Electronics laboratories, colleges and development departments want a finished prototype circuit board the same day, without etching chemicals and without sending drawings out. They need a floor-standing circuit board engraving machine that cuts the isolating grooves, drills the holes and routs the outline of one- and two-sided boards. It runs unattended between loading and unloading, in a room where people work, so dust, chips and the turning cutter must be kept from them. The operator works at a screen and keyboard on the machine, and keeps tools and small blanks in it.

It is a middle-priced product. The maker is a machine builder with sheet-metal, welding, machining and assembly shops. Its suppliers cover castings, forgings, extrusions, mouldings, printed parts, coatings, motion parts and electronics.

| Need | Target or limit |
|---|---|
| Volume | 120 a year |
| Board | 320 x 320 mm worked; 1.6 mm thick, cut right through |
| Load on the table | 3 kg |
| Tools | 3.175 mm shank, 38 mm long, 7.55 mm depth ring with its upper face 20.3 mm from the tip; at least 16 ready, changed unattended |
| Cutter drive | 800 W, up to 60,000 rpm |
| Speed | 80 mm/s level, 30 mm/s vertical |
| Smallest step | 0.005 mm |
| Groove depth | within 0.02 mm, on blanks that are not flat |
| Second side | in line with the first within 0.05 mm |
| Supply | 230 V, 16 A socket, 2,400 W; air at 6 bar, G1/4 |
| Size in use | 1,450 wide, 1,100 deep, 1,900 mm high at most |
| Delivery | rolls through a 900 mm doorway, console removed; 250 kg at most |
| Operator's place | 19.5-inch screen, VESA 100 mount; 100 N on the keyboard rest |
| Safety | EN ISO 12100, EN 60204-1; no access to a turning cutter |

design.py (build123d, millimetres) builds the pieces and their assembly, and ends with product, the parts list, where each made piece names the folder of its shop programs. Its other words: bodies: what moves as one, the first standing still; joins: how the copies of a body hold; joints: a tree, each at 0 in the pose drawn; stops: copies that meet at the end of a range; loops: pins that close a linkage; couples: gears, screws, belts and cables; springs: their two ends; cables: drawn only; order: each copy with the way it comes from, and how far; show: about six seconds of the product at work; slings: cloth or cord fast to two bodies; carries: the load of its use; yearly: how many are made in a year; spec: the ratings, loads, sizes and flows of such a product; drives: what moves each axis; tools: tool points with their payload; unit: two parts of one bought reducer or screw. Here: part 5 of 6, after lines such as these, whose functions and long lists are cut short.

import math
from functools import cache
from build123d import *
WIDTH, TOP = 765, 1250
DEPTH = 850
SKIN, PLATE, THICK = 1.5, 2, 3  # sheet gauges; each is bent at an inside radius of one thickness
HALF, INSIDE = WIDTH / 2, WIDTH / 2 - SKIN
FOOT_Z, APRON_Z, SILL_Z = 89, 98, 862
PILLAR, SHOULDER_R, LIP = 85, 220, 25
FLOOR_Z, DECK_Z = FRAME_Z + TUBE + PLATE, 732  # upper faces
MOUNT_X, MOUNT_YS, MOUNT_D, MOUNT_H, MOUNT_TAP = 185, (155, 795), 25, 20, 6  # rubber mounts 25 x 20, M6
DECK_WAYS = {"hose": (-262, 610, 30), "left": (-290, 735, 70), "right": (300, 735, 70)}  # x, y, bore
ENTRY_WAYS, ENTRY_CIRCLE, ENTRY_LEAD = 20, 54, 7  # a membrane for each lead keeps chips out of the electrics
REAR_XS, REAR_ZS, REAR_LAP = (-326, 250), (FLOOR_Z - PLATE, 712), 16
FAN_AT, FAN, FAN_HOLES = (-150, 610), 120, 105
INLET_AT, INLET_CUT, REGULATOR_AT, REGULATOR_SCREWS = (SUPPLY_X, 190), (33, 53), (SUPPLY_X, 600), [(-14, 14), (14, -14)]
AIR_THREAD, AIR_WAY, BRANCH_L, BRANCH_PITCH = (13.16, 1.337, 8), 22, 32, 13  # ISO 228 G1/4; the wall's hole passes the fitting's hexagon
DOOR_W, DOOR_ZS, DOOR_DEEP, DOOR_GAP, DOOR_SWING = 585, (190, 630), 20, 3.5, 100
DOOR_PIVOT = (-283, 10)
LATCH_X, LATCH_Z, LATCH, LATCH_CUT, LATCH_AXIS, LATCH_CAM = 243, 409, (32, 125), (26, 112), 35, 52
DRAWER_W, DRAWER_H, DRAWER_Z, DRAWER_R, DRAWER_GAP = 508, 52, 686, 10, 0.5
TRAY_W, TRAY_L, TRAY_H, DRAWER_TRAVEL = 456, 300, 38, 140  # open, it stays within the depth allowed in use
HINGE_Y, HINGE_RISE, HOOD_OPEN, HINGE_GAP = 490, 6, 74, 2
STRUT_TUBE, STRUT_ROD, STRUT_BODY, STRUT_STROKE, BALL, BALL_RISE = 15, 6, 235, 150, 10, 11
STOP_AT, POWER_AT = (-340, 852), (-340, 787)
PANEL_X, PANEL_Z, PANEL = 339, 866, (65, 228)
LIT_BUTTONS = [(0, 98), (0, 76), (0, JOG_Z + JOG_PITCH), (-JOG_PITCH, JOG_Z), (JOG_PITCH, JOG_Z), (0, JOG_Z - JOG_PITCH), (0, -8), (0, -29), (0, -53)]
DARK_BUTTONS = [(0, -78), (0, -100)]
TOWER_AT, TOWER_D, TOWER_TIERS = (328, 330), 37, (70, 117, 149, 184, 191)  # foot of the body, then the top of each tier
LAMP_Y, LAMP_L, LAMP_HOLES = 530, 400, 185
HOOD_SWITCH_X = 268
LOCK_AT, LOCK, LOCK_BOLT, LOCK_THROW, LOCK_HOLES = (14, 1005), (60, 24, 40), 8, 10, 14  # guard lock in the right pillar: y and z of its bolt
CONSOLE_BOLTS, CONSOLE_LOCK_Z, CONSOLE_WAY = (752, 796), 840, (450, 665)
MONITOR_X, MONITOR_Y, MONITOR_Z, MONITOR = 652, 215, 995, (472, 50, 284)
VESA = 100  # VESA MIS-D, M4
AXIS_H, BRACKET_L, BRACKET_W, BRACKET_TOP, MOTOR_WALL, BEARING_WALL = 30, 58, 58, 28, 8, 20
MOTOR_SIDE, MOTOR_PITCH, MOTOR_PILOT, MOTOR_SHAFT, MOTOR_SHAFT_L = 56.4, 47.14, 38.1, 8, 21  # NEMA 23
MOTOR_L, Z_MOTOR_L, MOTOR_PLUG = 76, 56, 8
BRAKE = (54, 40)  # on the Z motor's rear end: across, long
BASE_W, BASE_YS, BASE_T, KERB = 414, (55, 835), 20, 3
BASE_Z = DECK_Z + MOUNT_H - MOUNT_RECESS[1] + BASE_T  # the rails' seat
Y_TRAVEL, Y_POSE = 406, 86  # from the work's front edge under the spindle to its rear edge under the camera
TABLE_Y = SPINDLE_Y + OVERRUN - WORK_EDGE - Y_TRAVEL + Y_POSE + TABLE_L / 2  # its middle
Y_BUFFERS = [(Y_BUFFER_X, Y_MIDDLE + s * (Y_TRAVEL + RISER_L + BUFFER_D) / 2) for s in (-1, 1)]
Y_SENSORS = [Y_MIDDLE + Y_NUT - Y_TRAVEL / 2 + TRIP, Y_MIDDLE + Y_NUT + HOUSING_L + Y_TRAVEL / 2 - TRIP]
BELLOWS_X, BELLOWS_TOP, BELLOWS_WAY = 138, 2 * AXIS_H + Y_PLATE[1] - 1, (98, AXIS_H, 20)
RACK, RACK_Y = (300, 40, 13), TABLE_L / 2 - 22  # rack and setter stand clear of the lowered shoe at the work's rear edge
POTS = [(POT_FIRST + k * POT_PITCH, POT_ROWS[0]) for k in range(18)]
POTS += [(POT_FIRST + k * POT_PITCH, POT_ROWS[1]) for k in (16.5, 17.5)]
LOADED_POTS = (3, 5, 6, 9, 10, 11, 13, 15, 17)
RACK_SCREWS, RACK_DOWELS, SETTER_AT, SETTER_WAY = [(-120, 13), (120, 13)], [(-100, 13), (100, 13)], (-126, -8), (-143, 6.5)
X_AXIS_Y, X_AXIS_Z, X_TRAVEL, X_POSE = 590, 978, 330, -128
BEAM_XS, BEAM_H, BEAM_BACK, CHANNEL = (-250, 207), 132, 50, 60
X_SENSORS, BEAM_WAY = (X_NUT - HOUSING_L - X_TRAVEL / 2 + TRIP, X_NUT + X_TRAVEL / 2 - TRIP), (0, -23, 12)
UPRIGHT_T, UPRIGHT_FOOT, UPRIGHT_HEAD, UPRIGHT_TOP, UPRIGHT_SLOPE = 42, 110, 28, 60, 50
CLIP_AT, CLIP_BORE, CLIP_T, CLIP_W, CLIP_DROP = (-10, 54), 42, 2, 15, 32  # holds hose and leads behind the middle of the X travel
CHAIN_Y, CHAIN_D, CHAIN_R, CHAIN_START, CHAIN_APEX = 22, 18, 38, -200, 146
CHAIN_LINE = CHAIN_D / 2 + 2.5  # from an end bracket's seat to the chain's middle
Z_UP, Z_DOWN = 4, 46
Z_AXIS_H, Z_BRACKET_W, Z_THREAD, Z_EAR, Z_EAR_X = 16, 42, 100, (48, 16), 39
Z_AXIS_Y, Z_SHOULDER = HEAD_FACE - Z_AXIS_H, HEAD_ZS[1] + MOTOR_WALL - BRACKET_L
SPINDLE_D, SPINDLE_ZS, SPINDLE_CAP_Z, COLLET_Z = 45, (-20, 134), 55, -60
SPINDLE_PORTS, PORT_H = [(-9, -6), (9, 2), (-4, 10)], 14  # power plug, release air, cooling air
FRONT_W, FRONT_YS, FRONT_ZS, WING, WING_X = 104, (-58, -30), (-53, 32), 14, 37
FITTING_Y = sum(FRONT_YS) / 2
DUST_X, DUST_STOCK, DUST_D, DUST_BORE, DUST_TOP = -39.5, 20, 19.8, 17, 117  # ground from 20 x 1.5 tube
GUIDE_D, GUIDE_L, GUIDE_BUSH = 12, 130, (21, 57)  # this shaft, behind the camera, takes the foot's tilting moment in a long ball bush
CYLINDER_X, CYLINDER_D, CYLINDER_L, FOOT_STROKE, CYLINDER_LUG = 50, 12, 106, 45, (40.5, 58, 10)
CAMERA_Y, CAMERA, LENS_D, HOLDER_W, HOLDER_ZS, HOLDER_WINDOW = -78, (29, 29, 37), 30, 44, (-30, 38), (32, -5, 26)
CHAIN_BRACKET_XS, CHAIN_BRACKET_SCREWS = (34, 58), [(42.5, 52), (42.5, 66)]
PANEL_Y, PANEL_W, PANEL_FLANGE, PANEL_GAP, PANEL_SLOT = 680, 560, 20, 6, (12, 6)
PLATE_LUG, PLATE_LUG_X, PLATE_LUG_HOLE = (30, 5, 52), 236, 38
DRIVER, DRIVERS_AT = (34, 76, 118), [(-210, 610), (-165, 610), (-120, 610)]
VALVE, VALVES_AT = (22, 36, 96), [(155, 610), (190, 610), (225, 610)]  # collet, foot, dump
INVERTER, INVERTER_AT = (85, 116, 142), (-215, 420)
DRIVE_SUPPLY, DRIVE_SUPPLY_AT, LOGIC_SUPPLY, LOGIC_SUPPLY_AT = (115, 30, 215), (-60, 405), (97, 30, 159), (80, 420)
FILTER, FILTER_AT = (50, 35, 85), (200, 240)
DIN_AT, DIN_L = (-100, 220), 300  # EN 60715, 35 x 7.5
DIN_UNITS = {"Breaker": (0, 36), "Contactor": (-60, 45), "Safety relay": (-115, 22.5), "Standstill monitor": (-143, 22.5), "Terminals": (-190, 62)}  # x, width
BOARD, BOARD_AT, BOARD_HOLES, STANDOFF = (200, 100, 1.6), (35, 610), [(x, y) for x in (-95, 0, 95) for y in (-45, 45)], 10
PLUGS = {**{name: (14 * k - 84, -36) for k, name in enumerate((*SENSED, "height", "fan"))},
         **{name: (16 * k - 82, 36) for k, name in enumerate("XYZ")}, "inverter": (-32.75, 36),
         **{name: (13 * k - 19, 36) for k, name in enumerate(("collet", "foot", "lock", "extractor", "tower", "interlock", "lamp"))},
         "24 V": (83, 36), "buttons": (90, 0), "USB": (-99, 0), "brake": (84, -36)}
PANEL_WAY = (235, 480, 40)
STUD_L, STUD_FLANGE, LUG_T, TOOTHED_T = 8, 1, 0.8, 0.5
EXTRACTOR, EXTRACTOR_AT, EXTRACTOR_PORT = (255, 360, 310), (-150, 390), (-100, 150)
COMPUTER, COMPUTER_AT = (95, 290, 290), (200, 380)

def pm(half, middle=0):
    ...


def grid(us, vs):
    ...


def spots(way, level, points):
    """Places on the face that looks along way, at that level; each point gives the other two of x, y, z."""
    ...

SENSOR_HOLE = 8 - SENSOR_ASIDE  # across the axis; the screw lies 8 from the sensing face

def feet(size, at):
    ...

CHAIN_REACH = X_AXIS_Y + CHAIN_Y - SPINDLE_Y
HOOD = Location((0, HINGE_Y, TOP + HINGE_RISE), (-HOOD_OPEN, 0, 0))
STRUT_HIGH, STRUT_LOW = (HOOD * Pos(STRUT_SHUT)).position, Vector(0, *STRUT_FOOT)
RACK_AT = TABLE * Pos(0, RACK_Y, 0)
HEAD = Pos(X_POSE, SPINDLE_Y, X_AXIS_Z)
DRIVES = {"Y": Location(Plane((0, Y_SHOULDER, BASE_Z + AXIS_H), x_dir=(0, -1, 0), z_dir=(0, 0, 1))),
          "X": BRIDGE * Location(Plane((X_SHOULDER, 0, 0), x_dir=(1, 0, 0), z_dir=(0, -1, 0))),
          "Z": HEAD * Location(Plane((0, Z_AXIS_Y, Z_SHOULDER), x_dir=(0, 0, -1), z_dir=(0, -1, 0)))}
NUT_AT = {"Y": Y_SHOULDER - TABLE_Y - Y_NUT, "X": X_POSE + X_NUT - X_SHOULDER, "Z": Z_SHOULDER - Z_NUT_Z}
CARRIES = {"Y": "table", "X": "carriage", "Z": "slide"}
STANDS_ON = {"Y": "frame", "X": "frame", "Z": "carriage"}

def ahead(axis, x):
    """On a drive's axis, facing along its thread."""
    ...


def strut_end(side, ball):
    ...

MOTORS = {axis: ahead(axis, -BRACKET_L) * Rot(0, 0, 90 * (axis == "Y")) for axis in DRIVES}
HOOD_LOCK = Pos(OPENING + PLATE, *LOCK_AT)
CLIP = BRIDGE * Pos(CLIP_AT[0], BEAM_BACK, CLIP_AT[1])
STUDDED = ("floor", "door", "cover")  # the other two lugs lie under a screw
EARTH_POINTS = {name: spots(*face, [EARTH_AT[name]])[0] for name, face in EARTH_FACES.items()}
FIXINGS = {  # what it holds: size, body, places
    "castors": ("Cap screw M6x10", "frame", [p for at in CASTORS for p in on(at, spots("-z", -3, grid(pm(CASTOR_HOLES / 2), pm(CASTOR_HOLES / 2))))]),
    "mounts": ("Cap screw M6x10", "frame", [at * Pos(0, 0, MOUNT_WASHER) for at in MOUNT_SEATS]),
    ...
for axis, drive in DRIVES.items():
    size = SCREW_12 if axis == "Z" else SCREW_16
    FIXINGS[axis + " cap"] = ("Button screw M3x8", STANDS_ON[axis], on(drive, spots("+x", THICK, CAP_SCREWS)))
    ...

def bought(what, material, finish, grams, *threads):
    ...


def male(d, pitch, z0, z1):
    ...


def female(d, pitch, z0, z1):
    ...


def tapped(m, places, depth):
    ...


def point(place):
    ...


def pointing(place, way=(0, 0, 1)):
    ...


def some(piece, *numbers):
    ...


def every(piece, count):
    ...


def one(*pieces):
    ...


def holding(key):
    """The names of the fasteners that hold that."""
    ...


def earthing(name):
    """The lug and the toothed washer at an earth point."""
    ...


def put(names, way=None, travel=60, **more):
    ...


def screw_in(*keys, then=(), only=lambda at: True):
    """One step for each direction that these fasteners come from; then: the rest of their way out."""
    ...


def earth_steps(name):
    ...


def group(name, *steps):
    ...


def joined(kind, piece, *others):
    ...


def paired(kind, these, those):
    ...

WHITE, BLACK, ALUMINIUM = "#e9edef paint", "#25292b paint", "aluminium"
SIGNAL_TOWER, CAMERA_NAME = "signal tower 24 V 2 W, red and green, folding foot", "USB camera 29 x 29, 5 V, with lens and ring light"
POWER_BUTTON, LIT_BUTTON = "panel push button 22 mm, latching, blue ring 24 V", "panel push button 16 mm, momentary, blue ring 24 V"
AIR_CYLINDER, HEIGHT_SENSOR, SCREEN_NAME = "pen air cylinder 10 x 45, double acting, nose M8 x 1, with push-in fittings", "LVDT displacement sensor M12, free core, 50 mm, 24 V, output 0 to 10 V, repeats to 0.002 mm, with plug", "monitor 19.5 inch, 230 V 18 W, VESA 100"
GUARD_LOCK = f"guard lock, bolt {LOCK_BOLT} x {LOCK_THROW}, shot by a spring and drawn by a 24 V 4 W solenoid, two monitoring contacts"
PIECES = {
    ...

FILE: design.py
    "Stop contacts": bought("contact block 2 NC with fixing collar, 24 V 3 A", "PA6-GF30 V0", "black plastic", 35, female(22, 1.5, 0, 14)),
    "Power button": bought(POWER_BUTTON, "stainless steel", "stainless steel", 30, male(22, 1, 0, -15)), "Power light": bought(POWER_BUTTON, "PC", "#4a55e0 plastic", 0.2),
    "Lit button": bought(LIT_BUTTON, "stainless steel", "stainless steel", 15, male(16, 1, 0, -15)), "Button light": bought(LIT_BUTTON, "PC", "#4a55e0 plastic", 0.1),
    "Dark button": bought("panel push button 16 mm, momentary, raised", "aluminium", "dark grey paint", 14, male(16, 1, 0, -15)),
    "Nut M22": bought("panel nut M22 x 1", "brass", "nickel", 4, female(22, 1, 0, 3)),
    "Nut M8": {"bought": "ISO4035 M8x1"},
    "Nut M12": bought("panel nut M12 x 1", "brass", "nickel", 4, female(12, 1, 0, 4)),
    "Ring nut M16": bought("round panel nut M16 x 1", "brass", "nickel", 2.5, female(16, 1, 0, 3)),
    "Tower": bought(SIGNAL_TOWER, "PC", "white plastic", 120, male(16, 1, 0, -12)), "Green tier": bought(SIGNAL_TOWER, "PC", "#0c8a6a plastic", 15),
    "Red tier": bought(SIGNAL_TOWER, "PC", "#f04a55 plastic", 15), "Tower cap": bought(SIGNAL_TOWER, "PC", "white plastic", 6),
    "Lamp": bought("LED light bar 400 mm, 24 V 8 W", "aluminium", "white paint", 210, tapped(4, spots("+z", 0, grid(pm(LAMP_HOLES), [0])), 8)),
    "Hood switch": bought("inductive safety switch M12, two channels, range 4 mm, 24 V", "stainless steel", "stainless steel", 25, male(12, 1, 1, 40)),
    "Hood lock": bought(GUARD_LOCK, "zinc", "black paint", 190, tapped(4, spots("-x", 0, grid([0], pm(LOCK_HOLES))), 8)), "Lock bolt": bought(GUARD_LOCK, "stainless steel", "stainless steel", 17),
    "Post boot": bought("end boot for square tube 50 x 50", "TPE", "#d9dee0 plastic", 60),
    "Monitor": bought(SCREEN_NAME, "ABS", "#23272a plastic", 1900, tapped(4, spots("+y", MONITOR[1], grid(pm(VESA / 2), pm(VESA / 2))), 10)),
    "Screen": bought(SCREEN_NAME, "glass", "#3a3f8f paint", 400),
    "Keyboard": bought("USB keyboard", "ABS", "#23272a plastic", 480), "Mouse": bought("USB mouse", "ABS", "#23272a plastic", 85),
    "Stepper driver": bought("two-phase microstepping driver, 20 to 50 V, 4.2 A", "aluminium", "black paint", 280),
    "Collet valve": bought("solenoid valve 3/2, normally closed, 24 V 2.5 W, push-in ports", "aluminium", ALUMINIUM, 150),
    "Foot valve": bought("solenoid valve 5/2, spring return, 24 V 2.5 W, push-in ports, throttled exhausts", "aluminium", ALUMINIUM, 160),
    "Dump valve": bought("safety exhaust valve 3/2, normally closed, 24 V 2.5 W, with pressure switch and two push-in outlets", "aluminium", ALUMINIUM, 190),
    "Inverter": bought("spindle inverter 230 V, 1.5 kW, 1000 Hz, 0 to 10 V speed input, at-speed relay, braking, safe torque off", "PC-ABS V0", "dark grey plastic", 1300),
    "Drive supply": bought("enclosed power supply 230 V to 36 V, 9.7 A", "aluminium", ALUMINIUM, 760),
    "Logic supply": bought("enclosed power supply 230 V to 24 V, 4.5 A", "aluminium", ALUMINIUM, 480),
    "Mains filter": bought("mains filter 250 V 16 A", "steel", "zinc steel", 250),
    "DIN rail": bought("DIN rail 35 x 7.5, 300 long", "zinc steel", "zinc steel", 100),
    "Breaker": bought("two-pole circuit breaker C16, 230 V", "PA6-GF30 V0", "white plastic", 220),
    "Contactor": bought("contactor 230 V 12 A, coil 24 V", "PA6-GF30 V0", "grey plastic", 330),
    "Safety relay": bought("two-channel safety relay 24 V, manual reset, instant contacts and contacts delayed by 3 s", "PA6-GF30 V0", "#f0c814 plastic", 190),
    "Standstill monitor": bought("sensorless standstill monitor 24 V, reads the motor's own voltage", "PA6-GF30 V0", "#f0c814 plastic", 180),
    "Terminals": bought("terminal blocks 10 x 2.5 mm2, with earth terminals", "PA6-GF30 V0", "grey plastic", 110),
    "Earth stud": bought("weld stud M4 x 8, ISO 13918 PT, steel 4.8, copper plated", "mild steel S235", "copper", 0.73, male(4, 0.7, 2, STUD_L)),
    "Earth lug": bought("ring terminal M4", "copper", "tin", 0.35),
    "Toothed washer": bought("toothed lock washer DIN 6797 A 4.3", "spring steel", "zinc steel", 0.15),
    "Standoff": bought("hexagon standoff M3 x 10, stud and tapped hole", "brass", "brass", 2, male(3, 0.5, 0, -6), female(3, 0.5, STANDOFF, STANDOFF - 6)),
    "Extractor": bought("dust extractor with HEPA filter, 230 V 630 W, 22.5 kPa, outlet in its base", "steel", "light grey paint", 12000, tapped(5, spots("-z", 0, feet(EXTRACTOR, (0, 0))), 12)),
    "Computer": bought("small form factor computer, 230 V 120 W", "steel", "black paint", 4500, tapped(5, spots("-z", 0, feet(COMPUTER, (0, 0))), 12)),
    "Fan": bought("fan 120 x 25, 24 V 3 W", "PBT-GF30", "black plastic", 150, tapped(4, spots("+y", 0, grid(pm(FAN_HOLES / 2), pm(FAN_HOLES / 2))), 12)),
    "Mains inlet": bought("mains entry module C20 with two-pole breaker switch, 250 V 16 A, snap-in", "PA6", "black plastic", 45),
    "Air regulator": bought("filter regulator with gauge, G1/4, 6 bar", "aluminium", "grey paint", 260, tapped(4, spots("-y", 0, REGULATOR_SCREWS), 10),
                            [{"male": False, "d": AIR_THREAD[0], "pitch": AIR_THREAD[1], "from": [0, 0, 0], "to": [0, AIR_THREAD[2] + 3, 0]}]),
    "Air branch": bought("swivelling push-in Y fitting, G1/4 to two tubes", "brass", "nickel", 24, male(*AIR_THREAD[:2], 0, -AIR_THREAD[2])),
}

RACK_TOOLS = some("Tool", *range(2, len(LOADED_POTS) + 2))
BODIES = {
    "frame": [],
    "table": [*one("Table", "Table saddle", "Backing sheet", "Copper blank", "Tool rack", "Tool setter", "Y ball nut", "Nut housing"), *every("Y block", 4), *every("Riser", 2),
              *every("Board pin", 2), *some("Dowel", 1, 2, 7, 8), *every("Tool pot", len(POTS)), *every("Pot ring", len(POTS)), *RACK_TOOLS],
    "carriage": [*one("Saddle", "X ball nut", "Head plate", "Stop plate", "Z bracket", "Z motor", "Z brake", "Z home sensor", "Nut M8", "Head front", "Camera holder", "Camera", "Lens", "Focus ring",
                      "Lens barrel", "Height sensor", "Sensor plug", "Plug ring", "Foot cylinder", "Chain bracket", "Balance spring", "Guide bush", "Tube bush"),
                 *every("Head dowel", 2), "Nut M8-2", "Nut housing-2", "Bearing cap-3", "Chain end-2", "Nut M12-2", *every("X block", 4), *every("Z rail", 2), *every("Head cheek", 2), *every("Stop pad", 2), *every("Outer ring Z", 2)],
    "slide": [*one("Z slide", "Z ball nut", "Z nut housing", "Spindle clamp", "Spindle", "Spindle cap"), *every("Z block", 4), *some("Stop pad", 3, 4)],
    "spindle": one("Spindle shaft", "Tool"),
    "foot": [*one("Foot bar", "Dust shoe", "Dust tube", "Hose cuff", "Foot rod", "Floating joint", "Guide shaft", "Sensor core"), *every("Shoe insert", 2)],
    "lock bolt": one("Lock bolt"),
    **{f"{axis} screw": [f"{axis} ball screw-1", *some("Inner ring 12", 2 * k - 1, 2 * k), *(f"{piece}-{k}" for piece in ("Inner ring 10", "Circlip", "Lock nut M12", "Coupling", "Motor shaft"))]
       for k, axis in enumerate("YX", 1)},
    "Z screw": [*one("Z ball screw", "Lock nut M10", "Z coupling", "Z motor shaft"), *every("Inner ring Z", 2)],
    "hood": [*one("Hood skin", "Window", "Window frame"), "Handle-2", *(name for piece in ("Hood cheek", "Strut lug", "Pot magnet", "Hood leaf", "Ball stud") for name in every(piece, 2))],
    **{f"{side} strut {part}": [f"Strut {part}-{k}"] for k, side in enumerate(("left", "right"), 1) for part in ("tube", "rod")},
    "door": [*one("Door", "Latch", "Latch button", "Latch strap", "Door stay"), *every("Door washer", 2), *every("Hinge block", 2), *every("Door pin", 2), "Earth stud-2", *earthing("door")],
    "cam": one("Latch cam"),
    "drawer": [*one("Drawer front", "Drawer tray", "Handle"), *every("Slide bar", 2)],
}
for key, (_, body, _) in FIXINGS.items():
    BODIES[body] += holding(key)

CLINCHED = {"in back wall": "Back wall-1", "in front skin": "Front skin-1", "in door": "Door-1", "in left runner": "Runner-1", "in right runner": "Runner-2",
            "in plate, units": "Electrics plate-1", "in plate, board": "Electrics plate-1", "in hood": "Hood skin-1"}
# Screws of the axes, the head, the door pins and the ball studs are set with medium thread locker
JOINS = [
    # frame: MAG fillet welds; sheets: stitch welds, outer corners ground flush
    *paired("weld", some("Side rail", 1, 1, 2, 2, 3, 3, 4, 4), every("Post", 4) * 2), *paired("weld", some("Cross rail", 1, 1, 2, 2), some("Post", 1, 3, 2, 4)),
    *(j for bearer in (*every("Bearer", 2), "Plate bearer-1") for j in joined("weld", bearer, *some("Side rail", 3, 4))),
    *paired("weld", every("Castor pad", 4), every("Post", 4)), *joined("weld", "Floor-1", *every("Side rail", 2), *every("Cross rail", 2)),
    *joined("weld", "Floor-1", *every("Plate lug", 2), "Door stop-1"), *joined("weld", "Plate bearer-1", *some("Plate lug", 3, 4)), *joined("weld", "Door-1", *every("Hinge block", 2)),
    *joined("weld", "Deck-1", *some("Side rail", 3, 4), *every("Bearer", 2)),
    *joined("weld", "Left wall-1", *every("Post", 2)), *joined("weld", "Right wall-1", *some("Post", 3, 4)), *joined("weld", "Console stay-1", "Side rail-4", "Right wall-1"),
    *joined("weld", "Front skin-1", "Left wall-1", "Right wall-1", *every("Inner cheek", 2), *every("Hinge lug", 2)),
    *joined("weld", "Back wall-1", "Left wall-1", "Right wall-1", "Front skin-1"), ["Keeper-1", "Post-3", "weld"], *paired("weld", every("Weld boss", 2), every("Inner cheek", 2)),
    ["Nut bar-1", "Console post-1", "weld"], ["Hatch rib-1", "Rear hatch-1", "weld"], *joined("weld", "Hood skin-1", *every("Hood cheek", 2)), *paired("weld", every("Strut lug", 2), every("Hood cheek", 2)),
    *joined("weld", "Console arm-1", "Console pivot-1", "Monitor carrier-1"), *joined("weld", "Keyboard shelf-1", *every("Shelf gusset", 2)),
    *paired("weld", one("Floor", "Door", "Rear cover"), every("Earth stud", len(STUDDED))),  # stud welds, by capacitor discharge
    *(j for key, sheet in CLINCHED.items() for j in joined("press", sheet, *holding(key))),
    ["Post boot-1", "Console post-1", "press"], ["Hose cuff-1", "Dust tube-1", "clamp"],
    *joined("press", "Tool rack-1", *every("Tool pot", len(POTS))), *joined("press", "Table-1", *every("Dowel", 2)), *joined("press", "Base-1", *some("Dowel", 3, 4, 5, 6)),
    *joined("press", "Table saddle-1", *some("Dowel", 7, 8)), *joined("press", "Saddle-1", *every("Head dowel", 2)),
    ["Guide shaft-1", "Foot bar-1", "press"], ["Tube bush-1", "Head front-1", "press"], *joined("press", "Dust shoe-1", *every("Shoe insert", 2)),  # the inserts are set hot
    ["Guide bush-1", "Head front-1", "glue"], ["Dust tube-1", "Foot bar-1", "glue"],  # retaining compound
    *paired("rests", RACK_TOOLS, [f"Tool pot-{k + 1}" for k in LOADED_POTS]),
    *([pin, "Table-1", "rests"] for pin in every("Board pin", 2)),
    ["Backing sheet-1", "Table-1", "rests"], ["Copper blank-1", "Backing sheet-1", "rests"],  # both sit on the two pins and are taped down at their edges
    ["Keyboard-1", "Keyboard shelf-1", "rests"], ["Mouse-1", "Keyboard shelf-1", "rests"],
    ["Spindle clamp-1", "Spindle-1", "clamp"], ["Tool-1", "Spindle shaft-1", "press"],
    *joined("clamp", "Coupling-1", "Y ball screw-1", "Motor shaft-1"), *joined("clamp", "Coupling-2", "X ball screw-1", "Motor shaft-2"), *joined("clamp", "Z coupling-1", "Z ball screw-1", "Z motor shaft-1"),
    *paired("snap", every("Circlip", 2), one("Y ball screw", "X ball screw")),
    *joined("glue", "Stop plate-1", *every("Stop pad", 2)), *joined("glue", "Z nut housing-1", *some("Stop pad", 3, 4)),
    *joined("glue", "Front bellows-1", "Bellows plate-1", "Table saddle-1"), *joined("glue", "Rear bellows-1", "Bellows plate-2", "Table saddle-1"),
    ["Power light-1", "Power button-1", "press"], *paired("press", every("Button light", len(LIT_BUTTONS)), every("Lit button", len(LIT_BUTTONS))),
    *joined("snap", "DIN rail-1", *one(*DIN_UNITS)), ["Mains inlet-1", "Back wall-1", "snap"],
    *joined("snap", "Deck-1", *every("Grommet 70", 2), "Grommet 30-1"), ["Grommet 40-1", "Electrics plate-1", "snap"], *paired("snap", every("Grommet 20", 2), every("Bellows plate", 2)),
]

AXES = {"X": [1, 0, 0], "Y": [0, 1, 0], "Z": [0, 0, 1]}
RANGES = {"Y": [-Y_POSE, Y_TRAVEL - Y_POSE], "X": [-X_TRAVEL / 2 - X_POSE, X_TRAVEL / 2 - X_POSE], "Z": [-Z_DOWN, Z_UP]}
STRUT_WAY = list((STRUT_LOW - STRUT_HIGH).normalized())
JOINTS = [
    *({"name": a, "type": "slide", "on": STANDS_ON[a], "moves": CARRIES[a], "at": point(ahead(a, NUT_AT[a])), "axis": AXES[a], "range": RANGES[a]} for a in "YXZ"),
    *({"name": f"{a} screw", "type": "hinge", "on": STANDS_ON[a], "moves": f"{a} screw", "at": point(DRIVES[a]), "axis": AXES[a]} for a in "YXZ"),
    {"name": "spindle", "type": "hinge", "on": "slide", "moves": "spindle", "at": point(HEAD * Pos(0, 0, COLLET_Z)), "axis": [0, 0, -1]},
    {"name": "foot", "type": "slide", "on": "carriage", "moves": "foot", "at": point(HEAD * Pos(0, FITTING_Y, FRONT_ZS[0] + GUIDE_BUSH[1] / 2)), "axis": [0, 0, 1], "range": [-FOOT_STROKE, 0]},
    {"name": "hood", "type": "hinge", "on": "frame", "moves": "hood", "at": point(HOOD), "axis": [1, 0, 0], "range": [0, HOOD_OPEN], "holds_by": ["Strut tube-1", "Strut rod-1"]},  # open, the springs push with twice its weight; shut, its weight and the magnets keep it down
    *(joint for name, side in (("left", -1), ("right", 1)) for joint in (
        {"name": f"{name} strut swing", "type": "hinge", "on": "hood", "moves": f"{name} strut tube", "at": point(strut_end(side, STRUT_HIGH)), "axis": [1, 0, 0]},
        {"name": f"{name} strut stroke", "type": "slide", "on": f"{name} strut tube", "moves": f"{name} strut rod", "at": point(strut_end(side, STRUT_HIGH)), "axis": STRUT_WAY, "range": [-STRUT_STROKE, 0]})),
    {"name": "hood lock", "type": "slide", "on": "frame", "moves": "lock bolt", "at": point(HOOD_LOCK), "axis": [-1, 0, 0], "range": [0, LOCK_THROW], "after": {"hood": HOOD_OPEN}},
    {"name": "door", "type": "hinge", "on": "frame", "moves": "door", "at": [*DOOR_PIVOT, DOOR_ZS[0]], "axis": [0, 0, -1], "range": [0, DOOR_SWING], "after": {"latch": 90}},
    {"name": "latch", "type": "hinge", "on": "door", "moves": "cam", "at": [LATCH_X, 0, LATCH_Z + LATCH_AXIS], "axis": [0, -1, 0], "range": [0, 90],
     "holds_by": ["Latch cam-1", "Latch-1"]},
    {"name": "drawer", "type": "slide", "on": "frame", "moves": "drawer", "at": [0, MOUNT_YS[0], DRAWER_Z], "axis": [0, -1, 0], "range": [0, DRAWER_TRAVEL]},
]
# Z reaches below the copper, to drill through it and to pick up a tool, and the foot to press on it; over the table both meet the work before their lower stops
STOPS = [
    {"joint": "Y", "at": RANGES["Y"][0], "between": ["Riser-1", "Buffer-1"]}, {"joint": "Y", "at": RANGES["Y"][1], "between": ["Riser-1", "Buffer-2"]},
    {"joint": "X", "at": RANGES["X"][0], "between": ["Saddle-1", "Buffer-3"]}, {"joint": "X", "at": RANGES["X"][1], "between": ["Saddle-1", "Buffer-4"]},
    {"joint": "Z", "at": -Z_DOWN, "between": ["Z slide-1", "Stop pad-1"]}, {"joint": "Z", "at": Z_UP, "between": ["Stop pad-3", "Bearing cap-3"]},
    *({"joint": "foot", "at": at, "between": ["Foot rod-1", "Foot cylinder-1"]} for at in (-FOOT_STROKE, 0)),
    {"joint": "hood", "at": 0, "between": ["Strut rod-1", "Strut tube-1"]}, {"joint": "hood", "at": HOOD_OPEN, "between": ["Pot magnet-1", "Front skin-1"]},
    {"joint": "door", "at": 0, "between": ["Door-1", "Keeper-1"]}, {"joint": "door", "at": DOOR_SWING, "between": ["Door stay-1", "Door stop-1"]},
    *({"joint": "hood lock", "at": at, "between": ["Lock bolt-1", "Hood lock-1"]} for at in (0, LOCK_THROW)),
    *({"joint": "latch", "at": at, "between": ["Latch cam-1", "Latch-1"]} for at in (0, 90)),
    *({"joint": "drawer", "at": at, "between": ["Slide bar-1", "Slide channel-1"]} for at in (0, DRAWER_TRAVEL)),
]


def drive_steps(axis, k):
    """A ball screw drive, built up on its screw."""
    out, home = pointing(DRIVES[axis], (1, 0, 0)), pointing(DRIVES[axis], (-1, 0, 0))
    if axis == "Z":
        housing, bracket, nut, coupling, motor, rings, pair = "Z nut housing-1", "Z bracket-1", "Lock nut M10-1", "Z coupling-1", one("Z motor", "Z brake", "Z motor shaft"), "ring Z", (1, 2)
    else:
        housing, bracket, nut, coupling, motor = f"Nut housing-{k}", f"Motor bracket-{k}", f"Lock nut M12-{k}", f"Coupling-{k}", [f"Motor-{k}", f"Motor shaft-{k}"]
        rings, pair = "ring 12", (2 * k - 1, 2 * k)
    steps = group(f"{axis} bearing block", put([bracket]), *(put([f"Inner {rings}-{n}", f"Outer {rings}-{n}"], out, 30) for n in pair[::-1]),
                  put([f"Bearing cap-{k}"], out, 20), screw_in(f"{axis} cap"))
    steps = put(one(f"{axis} ball screw", f"{axis} ball nut")) + put([housing], home, NUT_AT[axis] + 50) + screw_in(f"{axis} nut") + steps
    steps += put([f"@{axis} bearing block"], home, 45) + put([nut], home, 50) + put([coupling], home, 45) + put(motor, home, 30) + screw_in(f"{axis} motor")
    if axis != "Z":
        steps += put([f"Inner ring 10-{k}", f"Outer ring 10-{k}"], out, 20) + put([f"Circlip-{k}"], out, 10) + put([f"End support-{k}"], out, 20)
    return group(f"{axis} drive", steps)


OUT_BEHIND, OUT_IN_FRONT, OUT_ABOVE = [0, 900, 0], [0, -900, 0], [0, 0, 600]
HOOD_INSIDE, HOOD_UP = pointing(HOOD, (0, 0.7071, -0.7071)), pointing(HOOD)
ORDER = [
    # cabinet: clinch nuts are pressed into the loose sheets; then all is welded, and coated with threads and earth studs masked
    *put(one("Floor")), *put(["Earth stud-1", "Door stop-1", *every("Plate lug", 2)], "+z"), *put(every("Side rail", 2), "-z"), *put(every("Cross rail", 2), "-z"), *put(every("Post", 4), "-z", 660), *put(every("Castor pad", 4), "-z"), *put(one("Keeper"), "-x"),
    *put(some("Side rail", 3, 4), "+z"), *put(every("Bearer", 2) + one("Plate bearer"), "+z"), *put(some("Plate lug", 3, 4), "+z"), *put(one("Deck"), "+z"),
    *put(one("Left wall"), "-x"), *put(one("Console stay"), "+z"), *put(one("Right wall"), "+x"),
    *group("skin", put(one("Front skin")), screw_in("in front skin"), put(every("Inner cheek", 2), (0, 0.7071, -0.7071), 300), put(every("Hinge lug", 2), "+y"),
           put(some("Weld boss", 1), "+x"), put(some("Weld boss", 2), "-x")),
    *put(["@skin"], "-y", 900), *group("back", put(one("Back wall")), screw_in("in back wall")), *put(["@back"], "+y"),
    *(step for piece in earthing("floor") + holding("floor earth") for step in put([piece], path=[[0, 0, 40], [100, 0, 0], OUT_BEHIND])),
    *put(every("Castor fork", 4) + every("Castor wheel", 4), "-z"), *screw_in("castors", then=[[0, 0, -100]]),
    *put(every("Rubber mount", 4) + every("Grommet 70", 2) + one("Grommet 30"), "+z", 30),
    *put(every("Mount washer", 4), path=[[0, 0, -78], OUT_BEHIND]), *screw_in("mounts", then=[[0, 0, -60], OUT_BEHIND]),
    *put(one("Cable gland"), path=[[-180, 0, 0], [0, 0, -30], OUT_BEHIND]), *put(one("Gland nut"), "+x", 20),
    # drawer and door
    *(step for k, side in enumerate(("left", "right"), 1)
      for step in group(f"{side} runner", put([f"Runner-{k}"]), screw_in(f"in {side} runner")) + put([f"@{side} runner"], path=[[0, 0, -70], [0, 60, 0], [-30, 0, 0], OUT_BEHIND])), *screw_in("runners"),
    *group("drawer", put(one("Drawer tray")), put(["Slide channel-1", "Slide bar-1"], "-x"), put(["Slide channel-2", "Slide bar-2"], "+x"), screw_in("tray"),
           put(one("Drawer front"), "-y"), put(one("Handle"), "-y"), screw_in("drawer handle")),
    *put(["@drawer"], "-y", 330), *screw_in("slides", then=[[0, 0, -120], OUT_IN_FRONT]),
    *group("door", put(one("Door")), screw_in("in door"), put(["Earth stud-2", *every("Hinge block", 2)], "+y"), earth_steps("door"),
           put(one("Latch", "Latch button"), "-y"), put(one("Latch strap"), "+y"), screw_in("latch")),
    *put(["@door"], "-y"), *put(every("Door washer", 2), "-y"), *put(one("Latch cam"), "+y", 30),
    *(step for k, way in ((1, -1), (2, 1)) for step in put([f"Door pin-{k}"], path=[[0, 0, 22 * way], [0, 50, 0], [0, 0, -70 * way], OUT_BEHIND])),
    *put(one("Door stay"), path=[[0, 0, 30], [0, 60, 0], [200, 0, 0], OUT_BEHIND]), *screw_in("door stay", then=[OUT_BEHIND]),
    # controls and console
    *put(one("Stop guard"), "-y"), *put(one("Stop button"), "-y"), *put(one("Stop contacts"), path=[[0, 70, 0], [150, 0, 0], OUT_ABOVE]), *put(one("Power button", "Power light"), "-y"), *put(one("Nut M22"), "+y", 35),
    *group("buttons", put(one("Button plate")), put(every("Lit button", len(LIT_BUTTONS)) + every("Button light", len(LIT_BUTTONS)) + every("Dark button", 2), "-y"),
           put(every("Ring nut M16", 11), "+y", 35)),
    *put(["@buttons"], "-y"), *screw_in("button plate"),
    *put(one("Tower", "Green tier", "Red tier", "Tower cap"), "+z"), *put(["Ring nut M16-12"], path=[[0, 0, -120], [-150, 0, 0], OUT_ABOVE]), *put(one("Hood switch"), "+z"), *put(one("Nut M12"), "-z", 50),
    *put(one("Hood lock", "Lock bolt"), path=[[5, 0, 0], [0, 60, 0], [-150, 0, 0], OUT_ABOVE]), *screw_in("hood lock", then=[OUT_IN_FRONT]),
    *put(one("Lamp"), "-z", 30), *screw_in("lamp"),
    *group("post", put(one("Console post")), put(one("Nut bar"), "-z", 190), put(one("Post boot"), "-z", 80)),
    *put(one("Console spacer"), "+x"), *put(["@post"], "+x"), *screw_in("console post", then=[[-150, 0, 0], OUT_ABOVE]),
    *group("arm", put(one("Console pivot")), put(one("Console arm"), "+z"), put(one("Monitor carrier"), "-y")), *put(["@arm"], "+z", 80), *screw_in("console lock"),
    *group("shelf", put(one("Keyboard shelf")), put(every("Shelf gusset", 2), "+z")), *put(["@shelf"], "-z", 120), *screw_in("gussets", "gusset nuts"),
    *put(one("Monitor", "Screen"), "-y"), *screw_in("monitor"), *put(one("Keyboard", "Mouse"), "+z", 40),
    # electrics
    *put(one("Mains inlet", "Air regulator"), "+y"), *screw_in("regulator", then=[[-120, 0, 0], OUT_BEHIND]), *put(one("Air branch"), path=[[0, -30, 0], [-120, 0, 0], OUT_BEHIND]),
    *put(one("Extractor", "Computer"), path=[[0, 0, PLATE_LUG[2] + 8], OUT_BEHIND]), *screw_in("floor units"),
    *group("electrics", put(one("Electrics plate")), screw_in("in plate, units", "in plate, board"),
           put([*every("Stepper driver", 3), *one("Collet valve", "Foot valve", "Dump valve", "Inverter", "Drive supply", "Logic supply", "Mains filter", "DIN rail"), *every("Standoff", len(BOARD_HOLES)), "Grommet 40-1"], "+y"),
           earth_steps("plate"), screw_in("units", "DIN rail"), put(one(*DIN_UNITS, "Motion board"), "+y"), screw_in("board")),
    *put(["@electrics"], path=[[0, 40, 0], [sum(REAR_XS) / 2, 0, 0], OUT_BEHIND]), *screw_in("electrics plate", then=[OUT_BEHIND]),
    # the mechanism is built and aligned on the bench and goes in as three loads: the base by its four lifting threads, held at mouth and hatch; the beam; the head
    *group("mechanism", put(one("Base")), put(some("Dowel", 3, 4, 5, 6) + some("Limit sensor", 1, 2), "+z"), screw_in("Y sensors"), earth_steps("base"),
           put(every("Y rail", 2), "+z"), screw_in("Y rails"), put(every("Y block", 4), "-y", 320), drive_steps("Y", 1), put(["@Y drive"], "+z", 80), screw_in("Y bracket", "Y support"),
           put(some("Stop spacer", 1, 2) + every("Riser", 2) + every("Bellows plate", 2), "+z"), put(some("Buffer", 1, 2), "+z"), screw_in("Y buffers", "bellows plates"),
           put(["Grommet 20-1"], "-y", 20), put(["Grommet 20-2"], "+y", 20),
           put(one("Table saddle"), "+z"), screw_in("Y blocks", "Y housing"), put(one("Front bellows", "Rear bellows"), "+z"),
           put(one("Table"), "+z"), put(some("Dowel", 1, 2, 7, 8), "+z"), screw_in("table"),
           group("rack", put(one("Tool rack")), put(every("Tool pot", len(POTS)) + one("Tool setter"), "+z", 25), put(every("Pot ring", len(POTS)), "+z", 10)), put(["@rack"], "+z"), screw_in("rack"),
           put(every("Upright", 2), "+z"), screw_in("uprights")),
    *put(["@mechanism"], path=[[0, 0, SILL_Z - BASE_Z + BASE_T + 5], OUT_IN_FRONT]),
    *screw_in("base", only=lambda at: at.Y < X_AXIS_Y, then=[OUT_ABOVE]), *screw_in("base", only=lambda at: at.Y > X_AXIS_Y, then=[[0, 0, 60], OUT_BEHIND]),
    *group("beam", put(one("Beam")), put(some("Limit sensor", 3, 4), "-y"), screw_in("X sensors"), put(every("X rail", 2), "-y"), screw_in("X rails"), put(every("X block", 4), "-x", 180),
           drive_steps("X", 2), put(["@X drive"], "-y", 100), screw_in("X bracket", "X support"), put(one("Saddle"), "-y"), put(every("Head dowel", 2), "-y"), screw_in("X blocks", "X housing"),
           put(one("Beam cover"), "-y", 100), screw_in("beam cover"),
           group("motor cover", put(one("Motor cover")), screw_in("cover side", "cover side nut")), put(["@motor cover"], "-y", 110), put(every("Cover spacer", 4), "+y"), screw_in("motor cover"),
           put(one("Chain end"), "+z"), screw_in("fixed chain end"), put(one("Hose clip"), "+y"), screw_in("hose clip")),
    *put(["@beam"], path=[[0, -160, 0], [50, 0, 0], OUT_IN_FRONT]), *screw_in("beam", then=[OUT_BEHIND]), *put(some("Stop spacer", 3, 4), "-y", 700), *put(some("Buffer", 3, 4), "-y", 700), *screw_in("X buffers", then=[OUT_IN_FRONT]),
    # the head
    *group("Z axis", put(one("Head plate")), put(every("Z rail", 2), "-y"), screw_in("Z rails"), put(every("Z block", 4), "-z", 130), drive_steps("Z", 3), put(["@Z drive"], "-y"), screw_in("Z bracket"),
           put(some("Stop pad", 3, 4), path=[[0, 0, 1], [0, -60, 0]]), put(one("Z slide"), "-y"), screw_in("Z blocks", "Z housing"), put(one("Stop plate"), "-z"), screw_in("stop plate"),
           put(every("Stop pad", 2), "+z", 10), put(one("Z home sensor"), "+z"), put(one("Nut M8"), "+z"),
           screw_in("spring top nut", "spring foot nut"), put(one("Balance spring"), "-y"), screw_in("spring top", "spring foot"),
           put(one("Spindle clamp"), "-y"), screw_in("clamp"), put(one("Spindle", "Spindle cap", "Spindle shaft"), "+z", 110), screw_in("pinch"), put(one("Tool"), "-z", 20)),
    *put(["@Z axis"], "-y", 600), *screw_in("head plate"),
    *group("chain bracket", put(one("Chain bracket")), put(["Chain end-2"], "-z"), screw_in("moving chain end", "moving chain end nuts")), *put(["@chain bracket"], path=[[0, 0, 60], [0, -300, 0]]), *screw_in("chain bracket"),
    *group("head front", put(one("Head front")), put(one("Guide bush", "Tube bush"), "-z", 70), put(one("Camera holder"), "-y"), screw_in("camera holder"), put(one("Camera", "Lens", "Focus ring", "Lens barrel"), "+z", 120), screw_in("lens"),
           put(one("Foot cylinder", "Foot rod"), "+z", 130), put(["Nut M8-2"], "-z", 30),
           group("foot", put(one("Foot bar")), put(one("Guide shaft", "Dust tube", "Floating joint"), "+z", 30)), put(["@foot"], "-z", 190),
           group("gauge", put(one("Height sensor", "Sensor core", "Sensor plug", "Plug ring")), put(["Nut M12-2"], "-z", 120)), put(["@gauge"], "+z", 120),
           put(one("Hose cuff"), "+z"), put(some("Head cheek", 1), "-x"), put(some("Head cheek", 2), "+x"), screw_in("cheek fronts")),
    *put(["@head front"], "-y", 200), *screw_in("cheek backs", then=[[0, 0, 60], OUT_IN_FRONT]),
    *group("shoe", put(one("Dust shoe")), put(every("Shoe insert", 2), "-y", 20)), *put(["@shoe"], path=[[0, 0, -14], [120, 0, 0]]), *screw_in("dust shoe"),
    *put(every("Board pin", 2), "+z", 20),
    *put(one("Backing sheet"), path=[[0, 0, 5], [0, -60, 0], [0, 0, 20], [0, -450, 0]]), *put(one("Copper blank"), path=[[0, 0, 5], [0, -60, 0], [0, 0, 20], [0, -450, 0]]),
    *put(RACK_TOOLS, "+z", 25),
    # hood and covers
    *group("hood", put(one("Hood skin")), screw_in("in hood"), put(some("Hood cheek", 1), "-x"), put(some("Hood cheek", 2), "+x"), put(some("Strut lug", 1), "+x"), put(some("Strut lug", 2), "-x"),
           put(one("Window"), HOOD_INSIDE, 200), put(one("Window frame"), HOOD_INSIDE, 200), screw_in("window", "window nuts"),
           put(["Handle-2"], pointing(HOOD, (0, -1, 0))), screw_in("hood handle"), put(every("Pot magnet", 2), pointing(HOOD, (0, 0, -1))), screw_in("magnets"),
           put(every("Hood leaf", 2) + every("Roof leaf", 2), HOOD_UP), screw_in("hood hinges", "hood hinge nuts")),
    *put(["@hood"], "+z"), *screw_in("roof hinges"), *screw_in("roof hinge nuts", then=[[0, 0, -60], OUT_IN_FRONT]),
    *(step for k, inward in ((1, 30), (2, -30)) for step in put([*some("Ball stud", k, k + 2), f"Strut tube-{k}", f"Strut rod-{k}"], path=[[inward, 0, 0], [0, 0, -120], OUT_IN_FRONT])),
    *group("hatch", put(one("Rear hatch")), put(one("Hatch rib"), "-y")), *put(["@hatch"], "+y"), *screw_in("hatch"),
    *group("rear cover", put(one("Rear cover")), put(["Earth stud-3"], "-y"), earth_steps("cover"), put(one("Fan"), "-y"), screw_in("fan")),
    *put(["@rear cover"], "+y"), *screw_in("rear cover"),
]


# ================================================================ cables and hoses
def lead(d, finish, *corners):
    """A cable through its corners, each one rounded; a body's name among them carries the corners that follow it."""
    body, way = "frame", []
    for corner in corners:
        if isinstance(corner, str):
            body = corner
        elif not way or (Vector(corner) - way[-1][1]).length > 1:
            way.append((body, Vector(corner)))
    legs = [b - a for (_, a), (_, b) in zip(way, way[1:])]
    room = [leg.length * (1 if k in (0, len(legs) - 1) else 0.5) for k, leg in enumerate(legs)]
    through = [(*way[0], legs[0])]
    for k, (body, at) in enumerate(way[1:-1]):
        cut, come, go = min(room[k], room[k + 1], 10 * d), legs[k].normalized(), legs[k + 1].normalized()
        crown = at + (go - come) * cut / (2 + (come + go).length)
        through += [(body, at - come * cut, come), (body, crown, come + go), (body, at + go * cut, go)]
    through.append((*way[-1], legs[-1]))
    through = [p for p, after in zip(through, [*through[1:], None]) if after is None or (after[1] - p[1]).length > 0.5]
    return {"d": d, "finish": finish, "through": [[body, [round(v, 1) for v in at], [round(v, 3) for v in heading.normalized()]] for body, at, heading in through]}


def link(d, finish, start, end):
    """A wire behind the electrics plate: from one terminal along z, then along x, to the other."""
    (x, y, z), (x1, _, z1) = start[-1], end[-1]
    return lead(d, finish, *start, *([(x, y, z1)] if min(abs(x - x1), abs(z - z1)) > 8 * d else []), *end[::-1])


def terminal(size, at, pole):
    """The way from a unit's terminal out to the wiring plane."""
    x, y, z = at[0] + 5 * pole, PANEL_Y + size[1] - 9, at[1] + 6 - size[2] / 2
    return [(x, y, z), (x, y, z - 26), *([(x, WIRING_Y + 3 * pole, z - 26)] if y < WIRING_Y - 40 else [])]


def din_terminal(name, pole, side):
    middle, width = DIN_UNITS[name]
    x, z = middle + ((pole + 0.5) / max(width // 12, 2) - 0.5) * width, DIN_AT[1] + 32 * side
    return [(x, PANEL_Y + 45, z), (x, WIRING_Y + 12 + 6 * pole, z)]

def plug(name):
    x, z = BOARD_AT[0] + PLUGS[name][0], BOARD_AT[1] - PLUGS[name][1]
    return [(x, PANEL_Y + STANDOFF + BOARD[2], z), (x, WIRING_Y + list(PLUGS).index(name) % 8 * 5, z)]


def way_down(name, slot, target):
    """Through its own membrane in a cable entry of the deck, and on to a terminal."""
    x, y, _ = Vector(DECK_WAYS[name][:2]) + Vector(ENTRY_CIRCLE / 2, 0).rotate(Axis.Z, 360 * slot / ENTRY_WAYS)
    to_x, to_y, to_z = target[-1]
    lane = [(x, y, LANE_Z), (to_x, to_y, LANE_Z)] if to_x > -160 and not 0 < to_z - LANE_Z < 60 else [(x, y, min(to_z, LANE_Z))]
    return [(x, y, DECK_Z + 45), (x, y, DECK_Z - 30), *lane, *target[::-1]]


def left_way(slot, target):
    return way_down("left", slot, target)


def right_way(slot, target):
    return way_down("right", slot, target)


def arch(out, across, dy, dz):
    """From the head over to the left, down behind the motor cover and along the beam's back to the clip; then round and back to the deck.
    Only the clip holds it: the 750 mm from there to the head hang free, and the head's far right place, with foot and spindle down, takes 680."""
    _, y, z = point(CLIP * Pos(0, CLIP_BORE / 2 + CLIP_T + dy, dz - CLIP_DROP))
    return [(-190 + 0.7 * out, 445 + across, 1172 + 0.7 * out), (-255, 530 + across, 1203 + out), "frame", (-298 - out, 660 + across, 1150 + 0.5 * out), (-275 - out, 760 + across, z),
            (-125, y, z), (150 - dy, y, z), (150 - dy, 815 - dy, z), (-235, 815 - dy, z - 10), (-232 - 0.7 * out, 690 + across, 905)]


def past_bellows(dx, dz):
    """Out from under the rear bellows and along the base's back edge."""
    x, z = BELLOWS_WAY[0] + dx, BASE_Z + BELLOWS_WAY[1] + dz
    return [(x, BEHIND_RISERS, z), (x, 840, z), (240, 840, z)]


def valve_port(k, dx, dz):
    x, z = VALVES_AT[k]
    return [(x + dx, PANEL_Y + VALVE[1], z + dz), (x + dx, WIRING_Y - 5, z + dz)]


def branch_port(side):
    return [(REGULATOR_AT[0] + side * BRANCH_PITCH / 2, y, REGULATOR_AT[1]) for y in (DEPTH - BRANCH_L, WIRING_Y + 25 + 5 * side)]


def in_chain(dy, out=0):
    """From the carriage through the energy chain, and down behind the beam; out: how far outside the chain's middle line."""
    low, high, apex = CHAIN_ZS[0] - out, CHAIN_ZS[1] + out, CHAIN_APEX + out
    return [(X_POSE, CHAIN_AT + dy, high), (apex, CHAIN_AT + dy, high), (apex, CHAIN_AT + dy, low), "frame",
            (CHAIN_START - 45 + dy, CHAIN_AT + dy, low), (-245 + dy, 700, low), (-235 + dy, 705, 890)]


def to_computer(x, z):
    """From the computer's back through the electrics plate to the wiring plane."""
    return [(COMPUTER_AT[0] + x, COMPUTER_BACK, z), (COMPUTER_AT[0] + x, COMPUTER_BACK + 50, z), *panel_way(x / 4, z / 20 - 18)]


def panel_way(dx, dz):
    return [(PANEL_WAY[0] + dx, y, PANEL_WAY[1] + dz) for y in (PANEL_Y - 60, WIRING_Y + 20)]


def wall_way(dy, dz):
    return [(x, CONSOLE_WAY[0] + dy, CONSOLE_WAY[1] + dz) for x in (HALF + 72, HALF - 105)]


def from_console(dy, dz, x):
    return [*wall_way(dy, dz), (COMPUTER_AT[0] + x, COMPUTER_BACK + 60, 520), (COMPUTER_AT[0] + x, COMPUTER_BACK + 60, 400), (COMPUTER_AT[0] + x, COMPUTER_BACK, 400)]


def from_lug(name, out):
    return [point(EARTH_POINTS[name] * Pos(0, 0, z)) for z in (3, out)]


def on_head(x, y, z):
    return point(HEAD * Pos(x, y, z))


def motor_socket(axis, out):
    return point(MOTORS[axis] * Pos(MOTOR_SIDE / 2 + MOTOR_PLUG + out, 0, 7 - (Z_MOTOR_L if axis == "Z" else MOTOR_L)))


WIRING_Y, LANE_Z, COMPUTER_BACK, CHAIN_AT = 765, 527, COMPUTER_AT[1] + COMPUTER[1] / 2, X_AXIS_Y + CHAIN_Y
CHAIN_ZS = pm(CHAIN_R, X_AXIS_Z + BEAM_H / 2 + CHAIN_LINE + CHAIN_R)
SETTER_HOLE, SETTER_Y = point(RACK_AT * Pos(*SETTER_WAY, RACK[2] + 10)), TABLE_Y + RACK_Y + SETTER_AT[1]
SETTER_LANE = (-(BELLOWS_X + BASE_W / 2 - UPRIGHT_T) / 2, BASE_Z + KERB + 6)  # its lead rolls between bellows and upright
BEHIND_RISERS = Y_BUFFERS[1][1]
USB_Y = PANEL_Y + STANDOFF + BOARD[2] + 3
DRIVER_OF = dict(zip("XYZ", DRIVERS_AT))
MAINS, SIGNAL, DC, EARTH, AIR, CORD = "grey rubber", "light grey rubber", "#1c2f7a rubber", "#7fb22c rubber", "#1c8fdc plastic", "black rubber"

# Rails
#   230 V 16 A   C20 inlet - breaker - filter - terminals, 2.5 mm2: inverter 7.6 A, extractor 2.9, logic supply 0.9, computer and monitor 0.7; through the contactor: drive supply 2.9; 15 A in all
#   earth        inlet - earth terminals, 2.5 mm2: a lead each to cabinet, door, rear cover, electrics plate and the mechanism's base, which stands on rubber;
#                the spindle has its own earth core; hood, hatch and drawer carry nothing live
#   36 V 9.7 A   drive supply - the three stepper drivers (4.2 A peak each), 1 mm2
#   24 V 4.5 A   logic supply - motion board (fused at 2 A): sensors, tower, lamp, fan; standstill monitor; through the power button: safety relay, contactor coil, dump valve
#   24 V safe    the board's plug "interlock" - an instant contact of the safety relay - foot valve and Z brake
#   24 V still   the board's plug "interlock" - the standstill monitor's contact - collet valve and the hood lock's release coil
#   5 V 0.5 A    regulator on the motion board: controller and the drivers' step inputs; the camera runs on the computer's USB
#   air 6 bar    regulator - branch - spindle cooling; branch - dump valve - collet valve - spindle (vented: the collet grips); dump valve - foot valve - both ends of the foot cylinder (at rest: up)
# Loads
#   X, Y, Z motor (2.8 A)    stepper driver 1, 2, 3, set to 8 microsteps; shielded 4 x 0.5 mm2, Z through the chain; open loop
#   Z brake (8 W)            the motion board opens it once the Z driver holds; it closes when the power or the safe 24 V goes
#   spindle (800 W, 5 A)     inverter; shielded 4 x 0.75 mm2 with the thermistor pair, over the arch; the board gives it run and 0 to 10 V, and stops the feed if "at speed" drops
#   limits, Z home, tool setter, pressure switch, at speed, safe, still    one opto-coupled input each on the motion board
#   height sensor            0 to 10 V into the board's 16-bit converter, 0.002 mm a count. With the foot down it reads the copper round the tool, and Z follows it;
#                            its zero is taken on the tool setter's face. The table goes to the rack only while it reads "foot up"
#   ten buttons              the motion board's port expander; the eleventh, the lowest, resets the safety relay
#   collet and foot valves, Z brake, hood lock, tower, extractor's start input    the motion board's low-side outputs; lamp and fan on its 24 V plugs
#   stop button, hood switch, hood lock's contacts    two channels each into the safety relay. At once it drops the contactor (36 V), the dump valve (foot and collet are vented),
#                            the 24 V of foot valve and Z brake, and the inverter's run enable, so that the inverter brakes the spindle; 3 s later it drops the inverter's torque-off input
#   standstill monitor       on the spindle's three phases; until the spindle stands, neither collet nor hood can be opened, whatever the board does
CABLES = [
    # mains and earth
    lead(8, MAINS, (INLET_AT[0], DEPTH - 24, INLET_AT[1]), (INLET_AT[0], WIRING_Y + 25, INLET_AT[1]), *din_terminal("Breaker", 2, -1)[::-1]),
    lead(3, EARTH, (INLET_AT[0] + 8, DEPTH - 24, INLET_AT[1]), (INLET_AT[0] + 8, WIRING_Y + 36, INLET_AT[1] - 10), *din_terminal("Terminals", 4, -1)[::-1]),
    lead(3, EARTH, *from_lug("plate", 85), (-100, WIRING_Y + 36, 160), *din_terminal("Terminals", 4, -1)[::-1]),
    lead(3, EARTH, *from_lug("floor", 30), (-280, WIRING_Y + 30, 185), *din_terminal("Terminals", 0, -1)[::-1]),
    lead(3, EARTH, *from_lug("cover", 40), (0, 790, 150), (-150, 820, 160), *din_terminal("Terminals", 4, -1)[::-1]),  # long enough to stand the cover aside
    lead(3, EARTH, "door", *from_lug("door", 70), "frame", (-310, 170, 240), (-310, 300, 165), (-310, WIRING_Y + 12, 165), *din_terminal("Terminals", 0, -1)[::-1]),
    lead(3, EARTH, *from_lug("base", 30), *left_way(13, din_terminal("Terminals", 0, 1))),
    link(8, MAINS, din_terminal("Breaker", 2, 1), terminal(FILTER, FILTER_AT, 3)),
    link(8, MAINS, terminal(FILTER, FILTER_AT, -3), din_terminal("Terminals", 3, -1)),
    link(6, MAINS, din_terminal("Terminals", 3, 1), terminal(LOGIC_SUPPLY, LOGIC_SUPPLY_AT, 4)),
    link(7, MAINS, din_terminal("Terminals", 2, -1), din_terminal("Contactor", 1, -1)),
    link(6, MAINS, din_terminal("Contactor", 0, 1), terminal(DRIVE_SUPPLY, DRIVE_SUPPLY_AT, 4)),
    link(7, MAINS, din_terminal("Terminals", 1, 1), terminal(INVERTER, INVERTER_AT, 4)),
    link(6, CORD, to_computer(32, 200), din_terminal("Terminals", 4, 1)),
    link(7, CORD, [(-60, EXTRACTOR_AT[1] + EXTRACTOR[1] / 2, 400), (-60, PANEL_Y - 60, 400), *panel_way(-5, -10)], din_terminal("Terminals", 2, 1)),
    link(6, CORD, [(596, 250, 886), (590, 244, 850), (545, 250, 795), (505, 325, 750), *wall_way(-4, 4), (280, 600, 500), *panel_way(10, 3)], din_terminal("Terminals", 1, 1)),
    # 36 V, 24 V and the stop circuit
    *(link(5, DC, terminal(DRIVE_SUPPLY, DRIVE_SUPPLY_AT, -2 * k), terminal(DRIVER, at, 2)) for k, at in enumerate(DRIVERS_AT)),
    link(4, DC, terminal(LOGIC_SUPPLY, LOGIC_SUPPLY_AT, 0), plug("24 V")),
    link(4, DC, terminal(LOGIC_SUPPLY, LOGIC_SUPPLY_AT, -4), din_terminal("Safety relay", 1, 1)),
    link(3, DC, din_terminal("Safety relay", 1, -1), din_terminal("Contactor", 0, -1)),
    link(3, SIGNAL, din_terminal("Safety relay", 0, 1), terminal(INVERTER, INVERTER_AT, 2)),
    link(4, DC, din_terminal("Safety relay", 1, -1), terminal(VALVE, VALVES_AT[2], -0.5)),
    link(4, DC, terminal(LOGIC_SUPPLY, LOGIC_SUPPLY_AT, -2), din_terminal("Standstill monitor", 0, -1)),
    link(5, MAINS, terminal(INVERTER, INVERTER_AT, -3), din_terminal("Standstill monitor", 0, 1)),
    *(link(3, SIGNAL, plug(name), din_terminal(unit, 1, 1)) for name, unit in (("safe", "Safety relay"), ("still", "Standstill monitor"))),
    *(link(4, DC, plug("interlock"), din_terminal(unit, 1, 1)) for unit in ("Safety relay", "Standstill monitor")),
    *(lead(4, SIGNAL, *(point(HOOD_LOCK * Pos(x, y, 0)) for y in (LOCK[1] / 2, 80)), (322 + x / 5, 200, 852), (322 + x / 5, 640, 852), *right_way(slot, target))
      for x, slot, target in ((40, 18, plug("lock")), (50, 19, din_terminal("Safety relay", 0, 1)))),
    lead(5, SIGNAL, (STOP_AT[0], SKIN + 44, STOP_AT[1]), (STOP_AT[0], 100, STOP_AT[1]), (-370, 170, 790), (-370, 690, 790), *left_way(8, din_terminal("Safety relay", 0, 1))),
    lead(4, SIGNAL, (POWER_AT[0], 26, POWER_AT[1]), (POWER_AT[0], 100, POWER_AT[1]), (-370, 170, 782), (-370, 690, 782), *left_way(9, din_terminal("Safety relay", 1, 1))),
    lead(4, SIGNAL, (HOOD_SWITCH_X, LIP / 2 + 2, SILL_Z - 39), (HOOD_SWITCH_X, LIP / 2 + 2, 777), (300, 120, 777), *right_way(13, din_terminal("Safety relay", 0, 1))),
    # from the motion board
    *(link(3, SIGNAL, plug(axis), terminal(DRIVER, at, 1)) for axis, at in DRIVER_OF.items()),
    *(link(3, SIGNAL, plug(name), terminal(INVERTER, INVERTER_AT, pole)) for name, pole in (("inverter", 0), ("at speed", 1))),
    *(link(4, DC, plug(name), terminal(VALVE, at, -0.5)) for name, at in zip(("collet", "foot"), VALVES_AT)),
    lead(4, DC, *plug("fan"), (100, DEPTH - 25, 330), (-30, DEPTH - 25, 330), (FAN_AT[0] + FAN, DEPTH - 12, FAN_AT[1] + 36), (FAN_AT[0] + FAN / 2, DEPTH - 12, FAN_AT[1] + 36)),  # long enough to stand the cover aside
    link(3, SIGNAL, plug("pressure"), terminal(VALVE, VALVES_AT[2], 0.5)),
    link(3, SIGNAL, plug("extractor"), [(-45, EXTRACTOR_AT[1] + EXTRACTOR[1] / 2, 420), (-45, PANEL_Y - 60, 420), *panel_way(-12, 2)]),
    link(4, CORD, [(BOARD_AT[0] + PLUGS["USB"][0] - 1, USB_Y, BOARD_AT[1]), (-95, USB_Y, BOARD_AT[1]), (-95, WIRING_Y, BOARD_AT[1])], to_computer(-20, 380)),
    *(lead(2.5, SIGNAL, (PANEL_X + x, 24.5, PANEL_Z + z), (PANEL_X + x, 70, PANEL_Z + z), (330, 160, 812 + 3 * k), (330, 620, 812 + 3 * k),
           *right_way(k, plug("buttons") if k else din_terminal("Safety relay", 1, 1)))
      for k, (x, z) in enumerate((LIT_BUTTONS + DARK_BUTTONS)[::-1])),
    lead(5, CORD, (*TOWER_AT, TOP + 5), (*TOWER_AT, TOP - 70), (360, 800, TOP - 70), (360, 800, 860), *right_way(11, plug("tower"))),
    lead(6, CORD, (LAMP_L / 2 - 6, LAMP_Y, TOP - 17), (215, 536, 1192), (290, 575, 1160), (350, 790, 1170), (350, 790, 860), *right_way(12, plug("lamp"))),
    # axes
    lead(6, CORD, motor_socket("Y", 0), motor_socket("Y", 22), (58, BEHIND_RISERS, BASE_Z + AXIS_H), *past_bellows(0, 3), *right_way(14, terminal(DRIVER, DRIVER_OF["Y"], -2))),
    lead(6, CORD, motor_socket("X", 0), motor_socket("X", 70), (-250, 715, 880), *left_way(7, terminal(DRIVER, DRIVER_OF["X"], -2))),
    lead(6, CORD, "carriage", motor_socket("Z", 0), *in_chain(5.5), *left_way(0, terminal(DRIVER, DRIVER_OF["Z"], -2))),
    lead(4, DC, "carriage", point(MOTORS["Z"] * Pos(BRAKE[0] / 2, 0, -Z_MOTOR_L - BRAKE[1] / 2)), *in_chain(-1.5, 3.5), *left_way(16, plug("brake"))),
    *(lead(3, SIGNAL, (SENSOR_HOLE + 6, y, BASE_Z + 4), (x, y, BASE_Z + 4), (x, 700, BASE_Z + 6), (x, BEHIND_RISERS, BASE_Z + 14), *past_bellows(x - 47, -3.5), *right_way(slot, plug(name)))
      for y, x, slot, name in zip(Y_SENSORS, (50, 44), (16, 15), ("Y home", "Y end"))),
    *(lead(3, SIGNAL, (x, X_AXIS_Y + AXIS_H - 3, X_AXIS_Z - SENSOR_HOLE - 6), (x, X_AXIS_Y + AXIS_H - 3, X_AXIS_Z + BEAM_WAY[1] - 3), (dx, X_AXIS_Y + AXIS_H - 5, X_AXIS_Z + BEAM_WAY[1]),
           (dx, X_AXIS_Y + BEAM_BACK - 4, X_AXIS_Z + BEAM_WAY[1]), (dx, 715, X_AXIS_Z + BEAM_WAY[1]), (-240, 725, 930), *left_way(slot, plug(name)))
      for x, dx, slot, name in zip(X_SENSORS, (-2, 2), (1, 2), ("X home", "X end"))),
    lead(3, SIGNAL, "carriage", on_head(-Z_EAR_X, Z_AXIS_Y - 20, 87), on_head(-Z_EAR_X, Z_AXIS_Y - 20, 128), on_head(-Z_EAR_X, CHAIN_REACH, CHAIN_ZS[1] - X_AXIS_Z), *in_chain(-7), *left_way(15, plug("Z home"))),
    lead(3, SIGNAL, "table", (SETTER_AT[0] - 12, SETTER_Y, SETTER_HOLE[2] - 6), (SETTER_HOLE[0] - 17, SETTER_Y - 8, SETTER_HOLE[2] + 2), (*SETTER_HOLE[:2], SETTER_HOLE[2] + 19), (*SETTER_HOLE[:2], 832), (*SETTER_HOLE[:2], 812),
         (SETTER_LANE[0], 400, 812), (SETTER_LANE[0], 400, SETTER_LANE[1]), "frame", (SETTER_LANE[0], 770, SETTER_LANE[1]), *left_way(3, plug("setter"))),
    lead(CHAIN_D, "#2a2c2e plastic", (CHAIN_START + 24, CHAIN_AT, CHAIN_ZS[0]), "carriage", (CHAIN_APEX, CHAIN_AT, CHAIN_ZS[0]), (CHAIN_APEX, CHAIN_AT, CHAIN_ZS[1]),
         (X_POSE + CHAIN_BRACKET_XS[1], CHAIN_AT, CHAIN_ZS[1])),
    # over the arch to the head
    lead(24, "#e3e6e6 plastic", "foot", on_head(DUST_X, FITTING_Y, DUST_TOP + 6), "carriage", on_head(DUST_X, FITTING_Y, 160), *arch(0, 0, 0, -8)[:-1], (-255, 630, 900), (*DECK_WAYS["hose"][:2], 790),
         (*DECK_WAYS["hose"][:2], 640), (EXTRACTOR_AT[0] + EXTRACTOR_PORT[0], EXTRACTOR_AT[1] + EXTRACTOR_PORT[1], 560),
         (EXTRACTOR_AT[0] + EXTRACTOR_PORT[0], EXTRACTOR_AT[1] + EXTRACTOR_PORT[1], FLOOR_Z + EXTRACTOR[2] + 25)),
    lead(7, CORD, "slide", on_head(*SPINDLE_PORTS[0], SPINDLE_ZS[1] + PORT_H), "carriage", on_head(-12, -6, 172), *arch(22, 26, -13, 7), *left_way(5, terminal(INVERTER, INVERTER_AT, -4))),
    lead(6, AIR, "slide", on_head(*SPINDLE_PORTS[1], SPINDLE_ZS[1] + PORT_H), "carriage", on_head(5, 2, 176), *arch(25, 14, -5, 13), *left_way(4, terminal(VALVE, VALVES_AT[0], 0.5))),
    lead(6, AIR, "carriage", on_head(0, CAMERA_Y, HOLDER_ZS[1] + CAMERA[2]), on_head(-3, CAMERA_Y, 135), *arch(17, -2, 3, 14), *left_way(6, to_computer(-28, 340))),
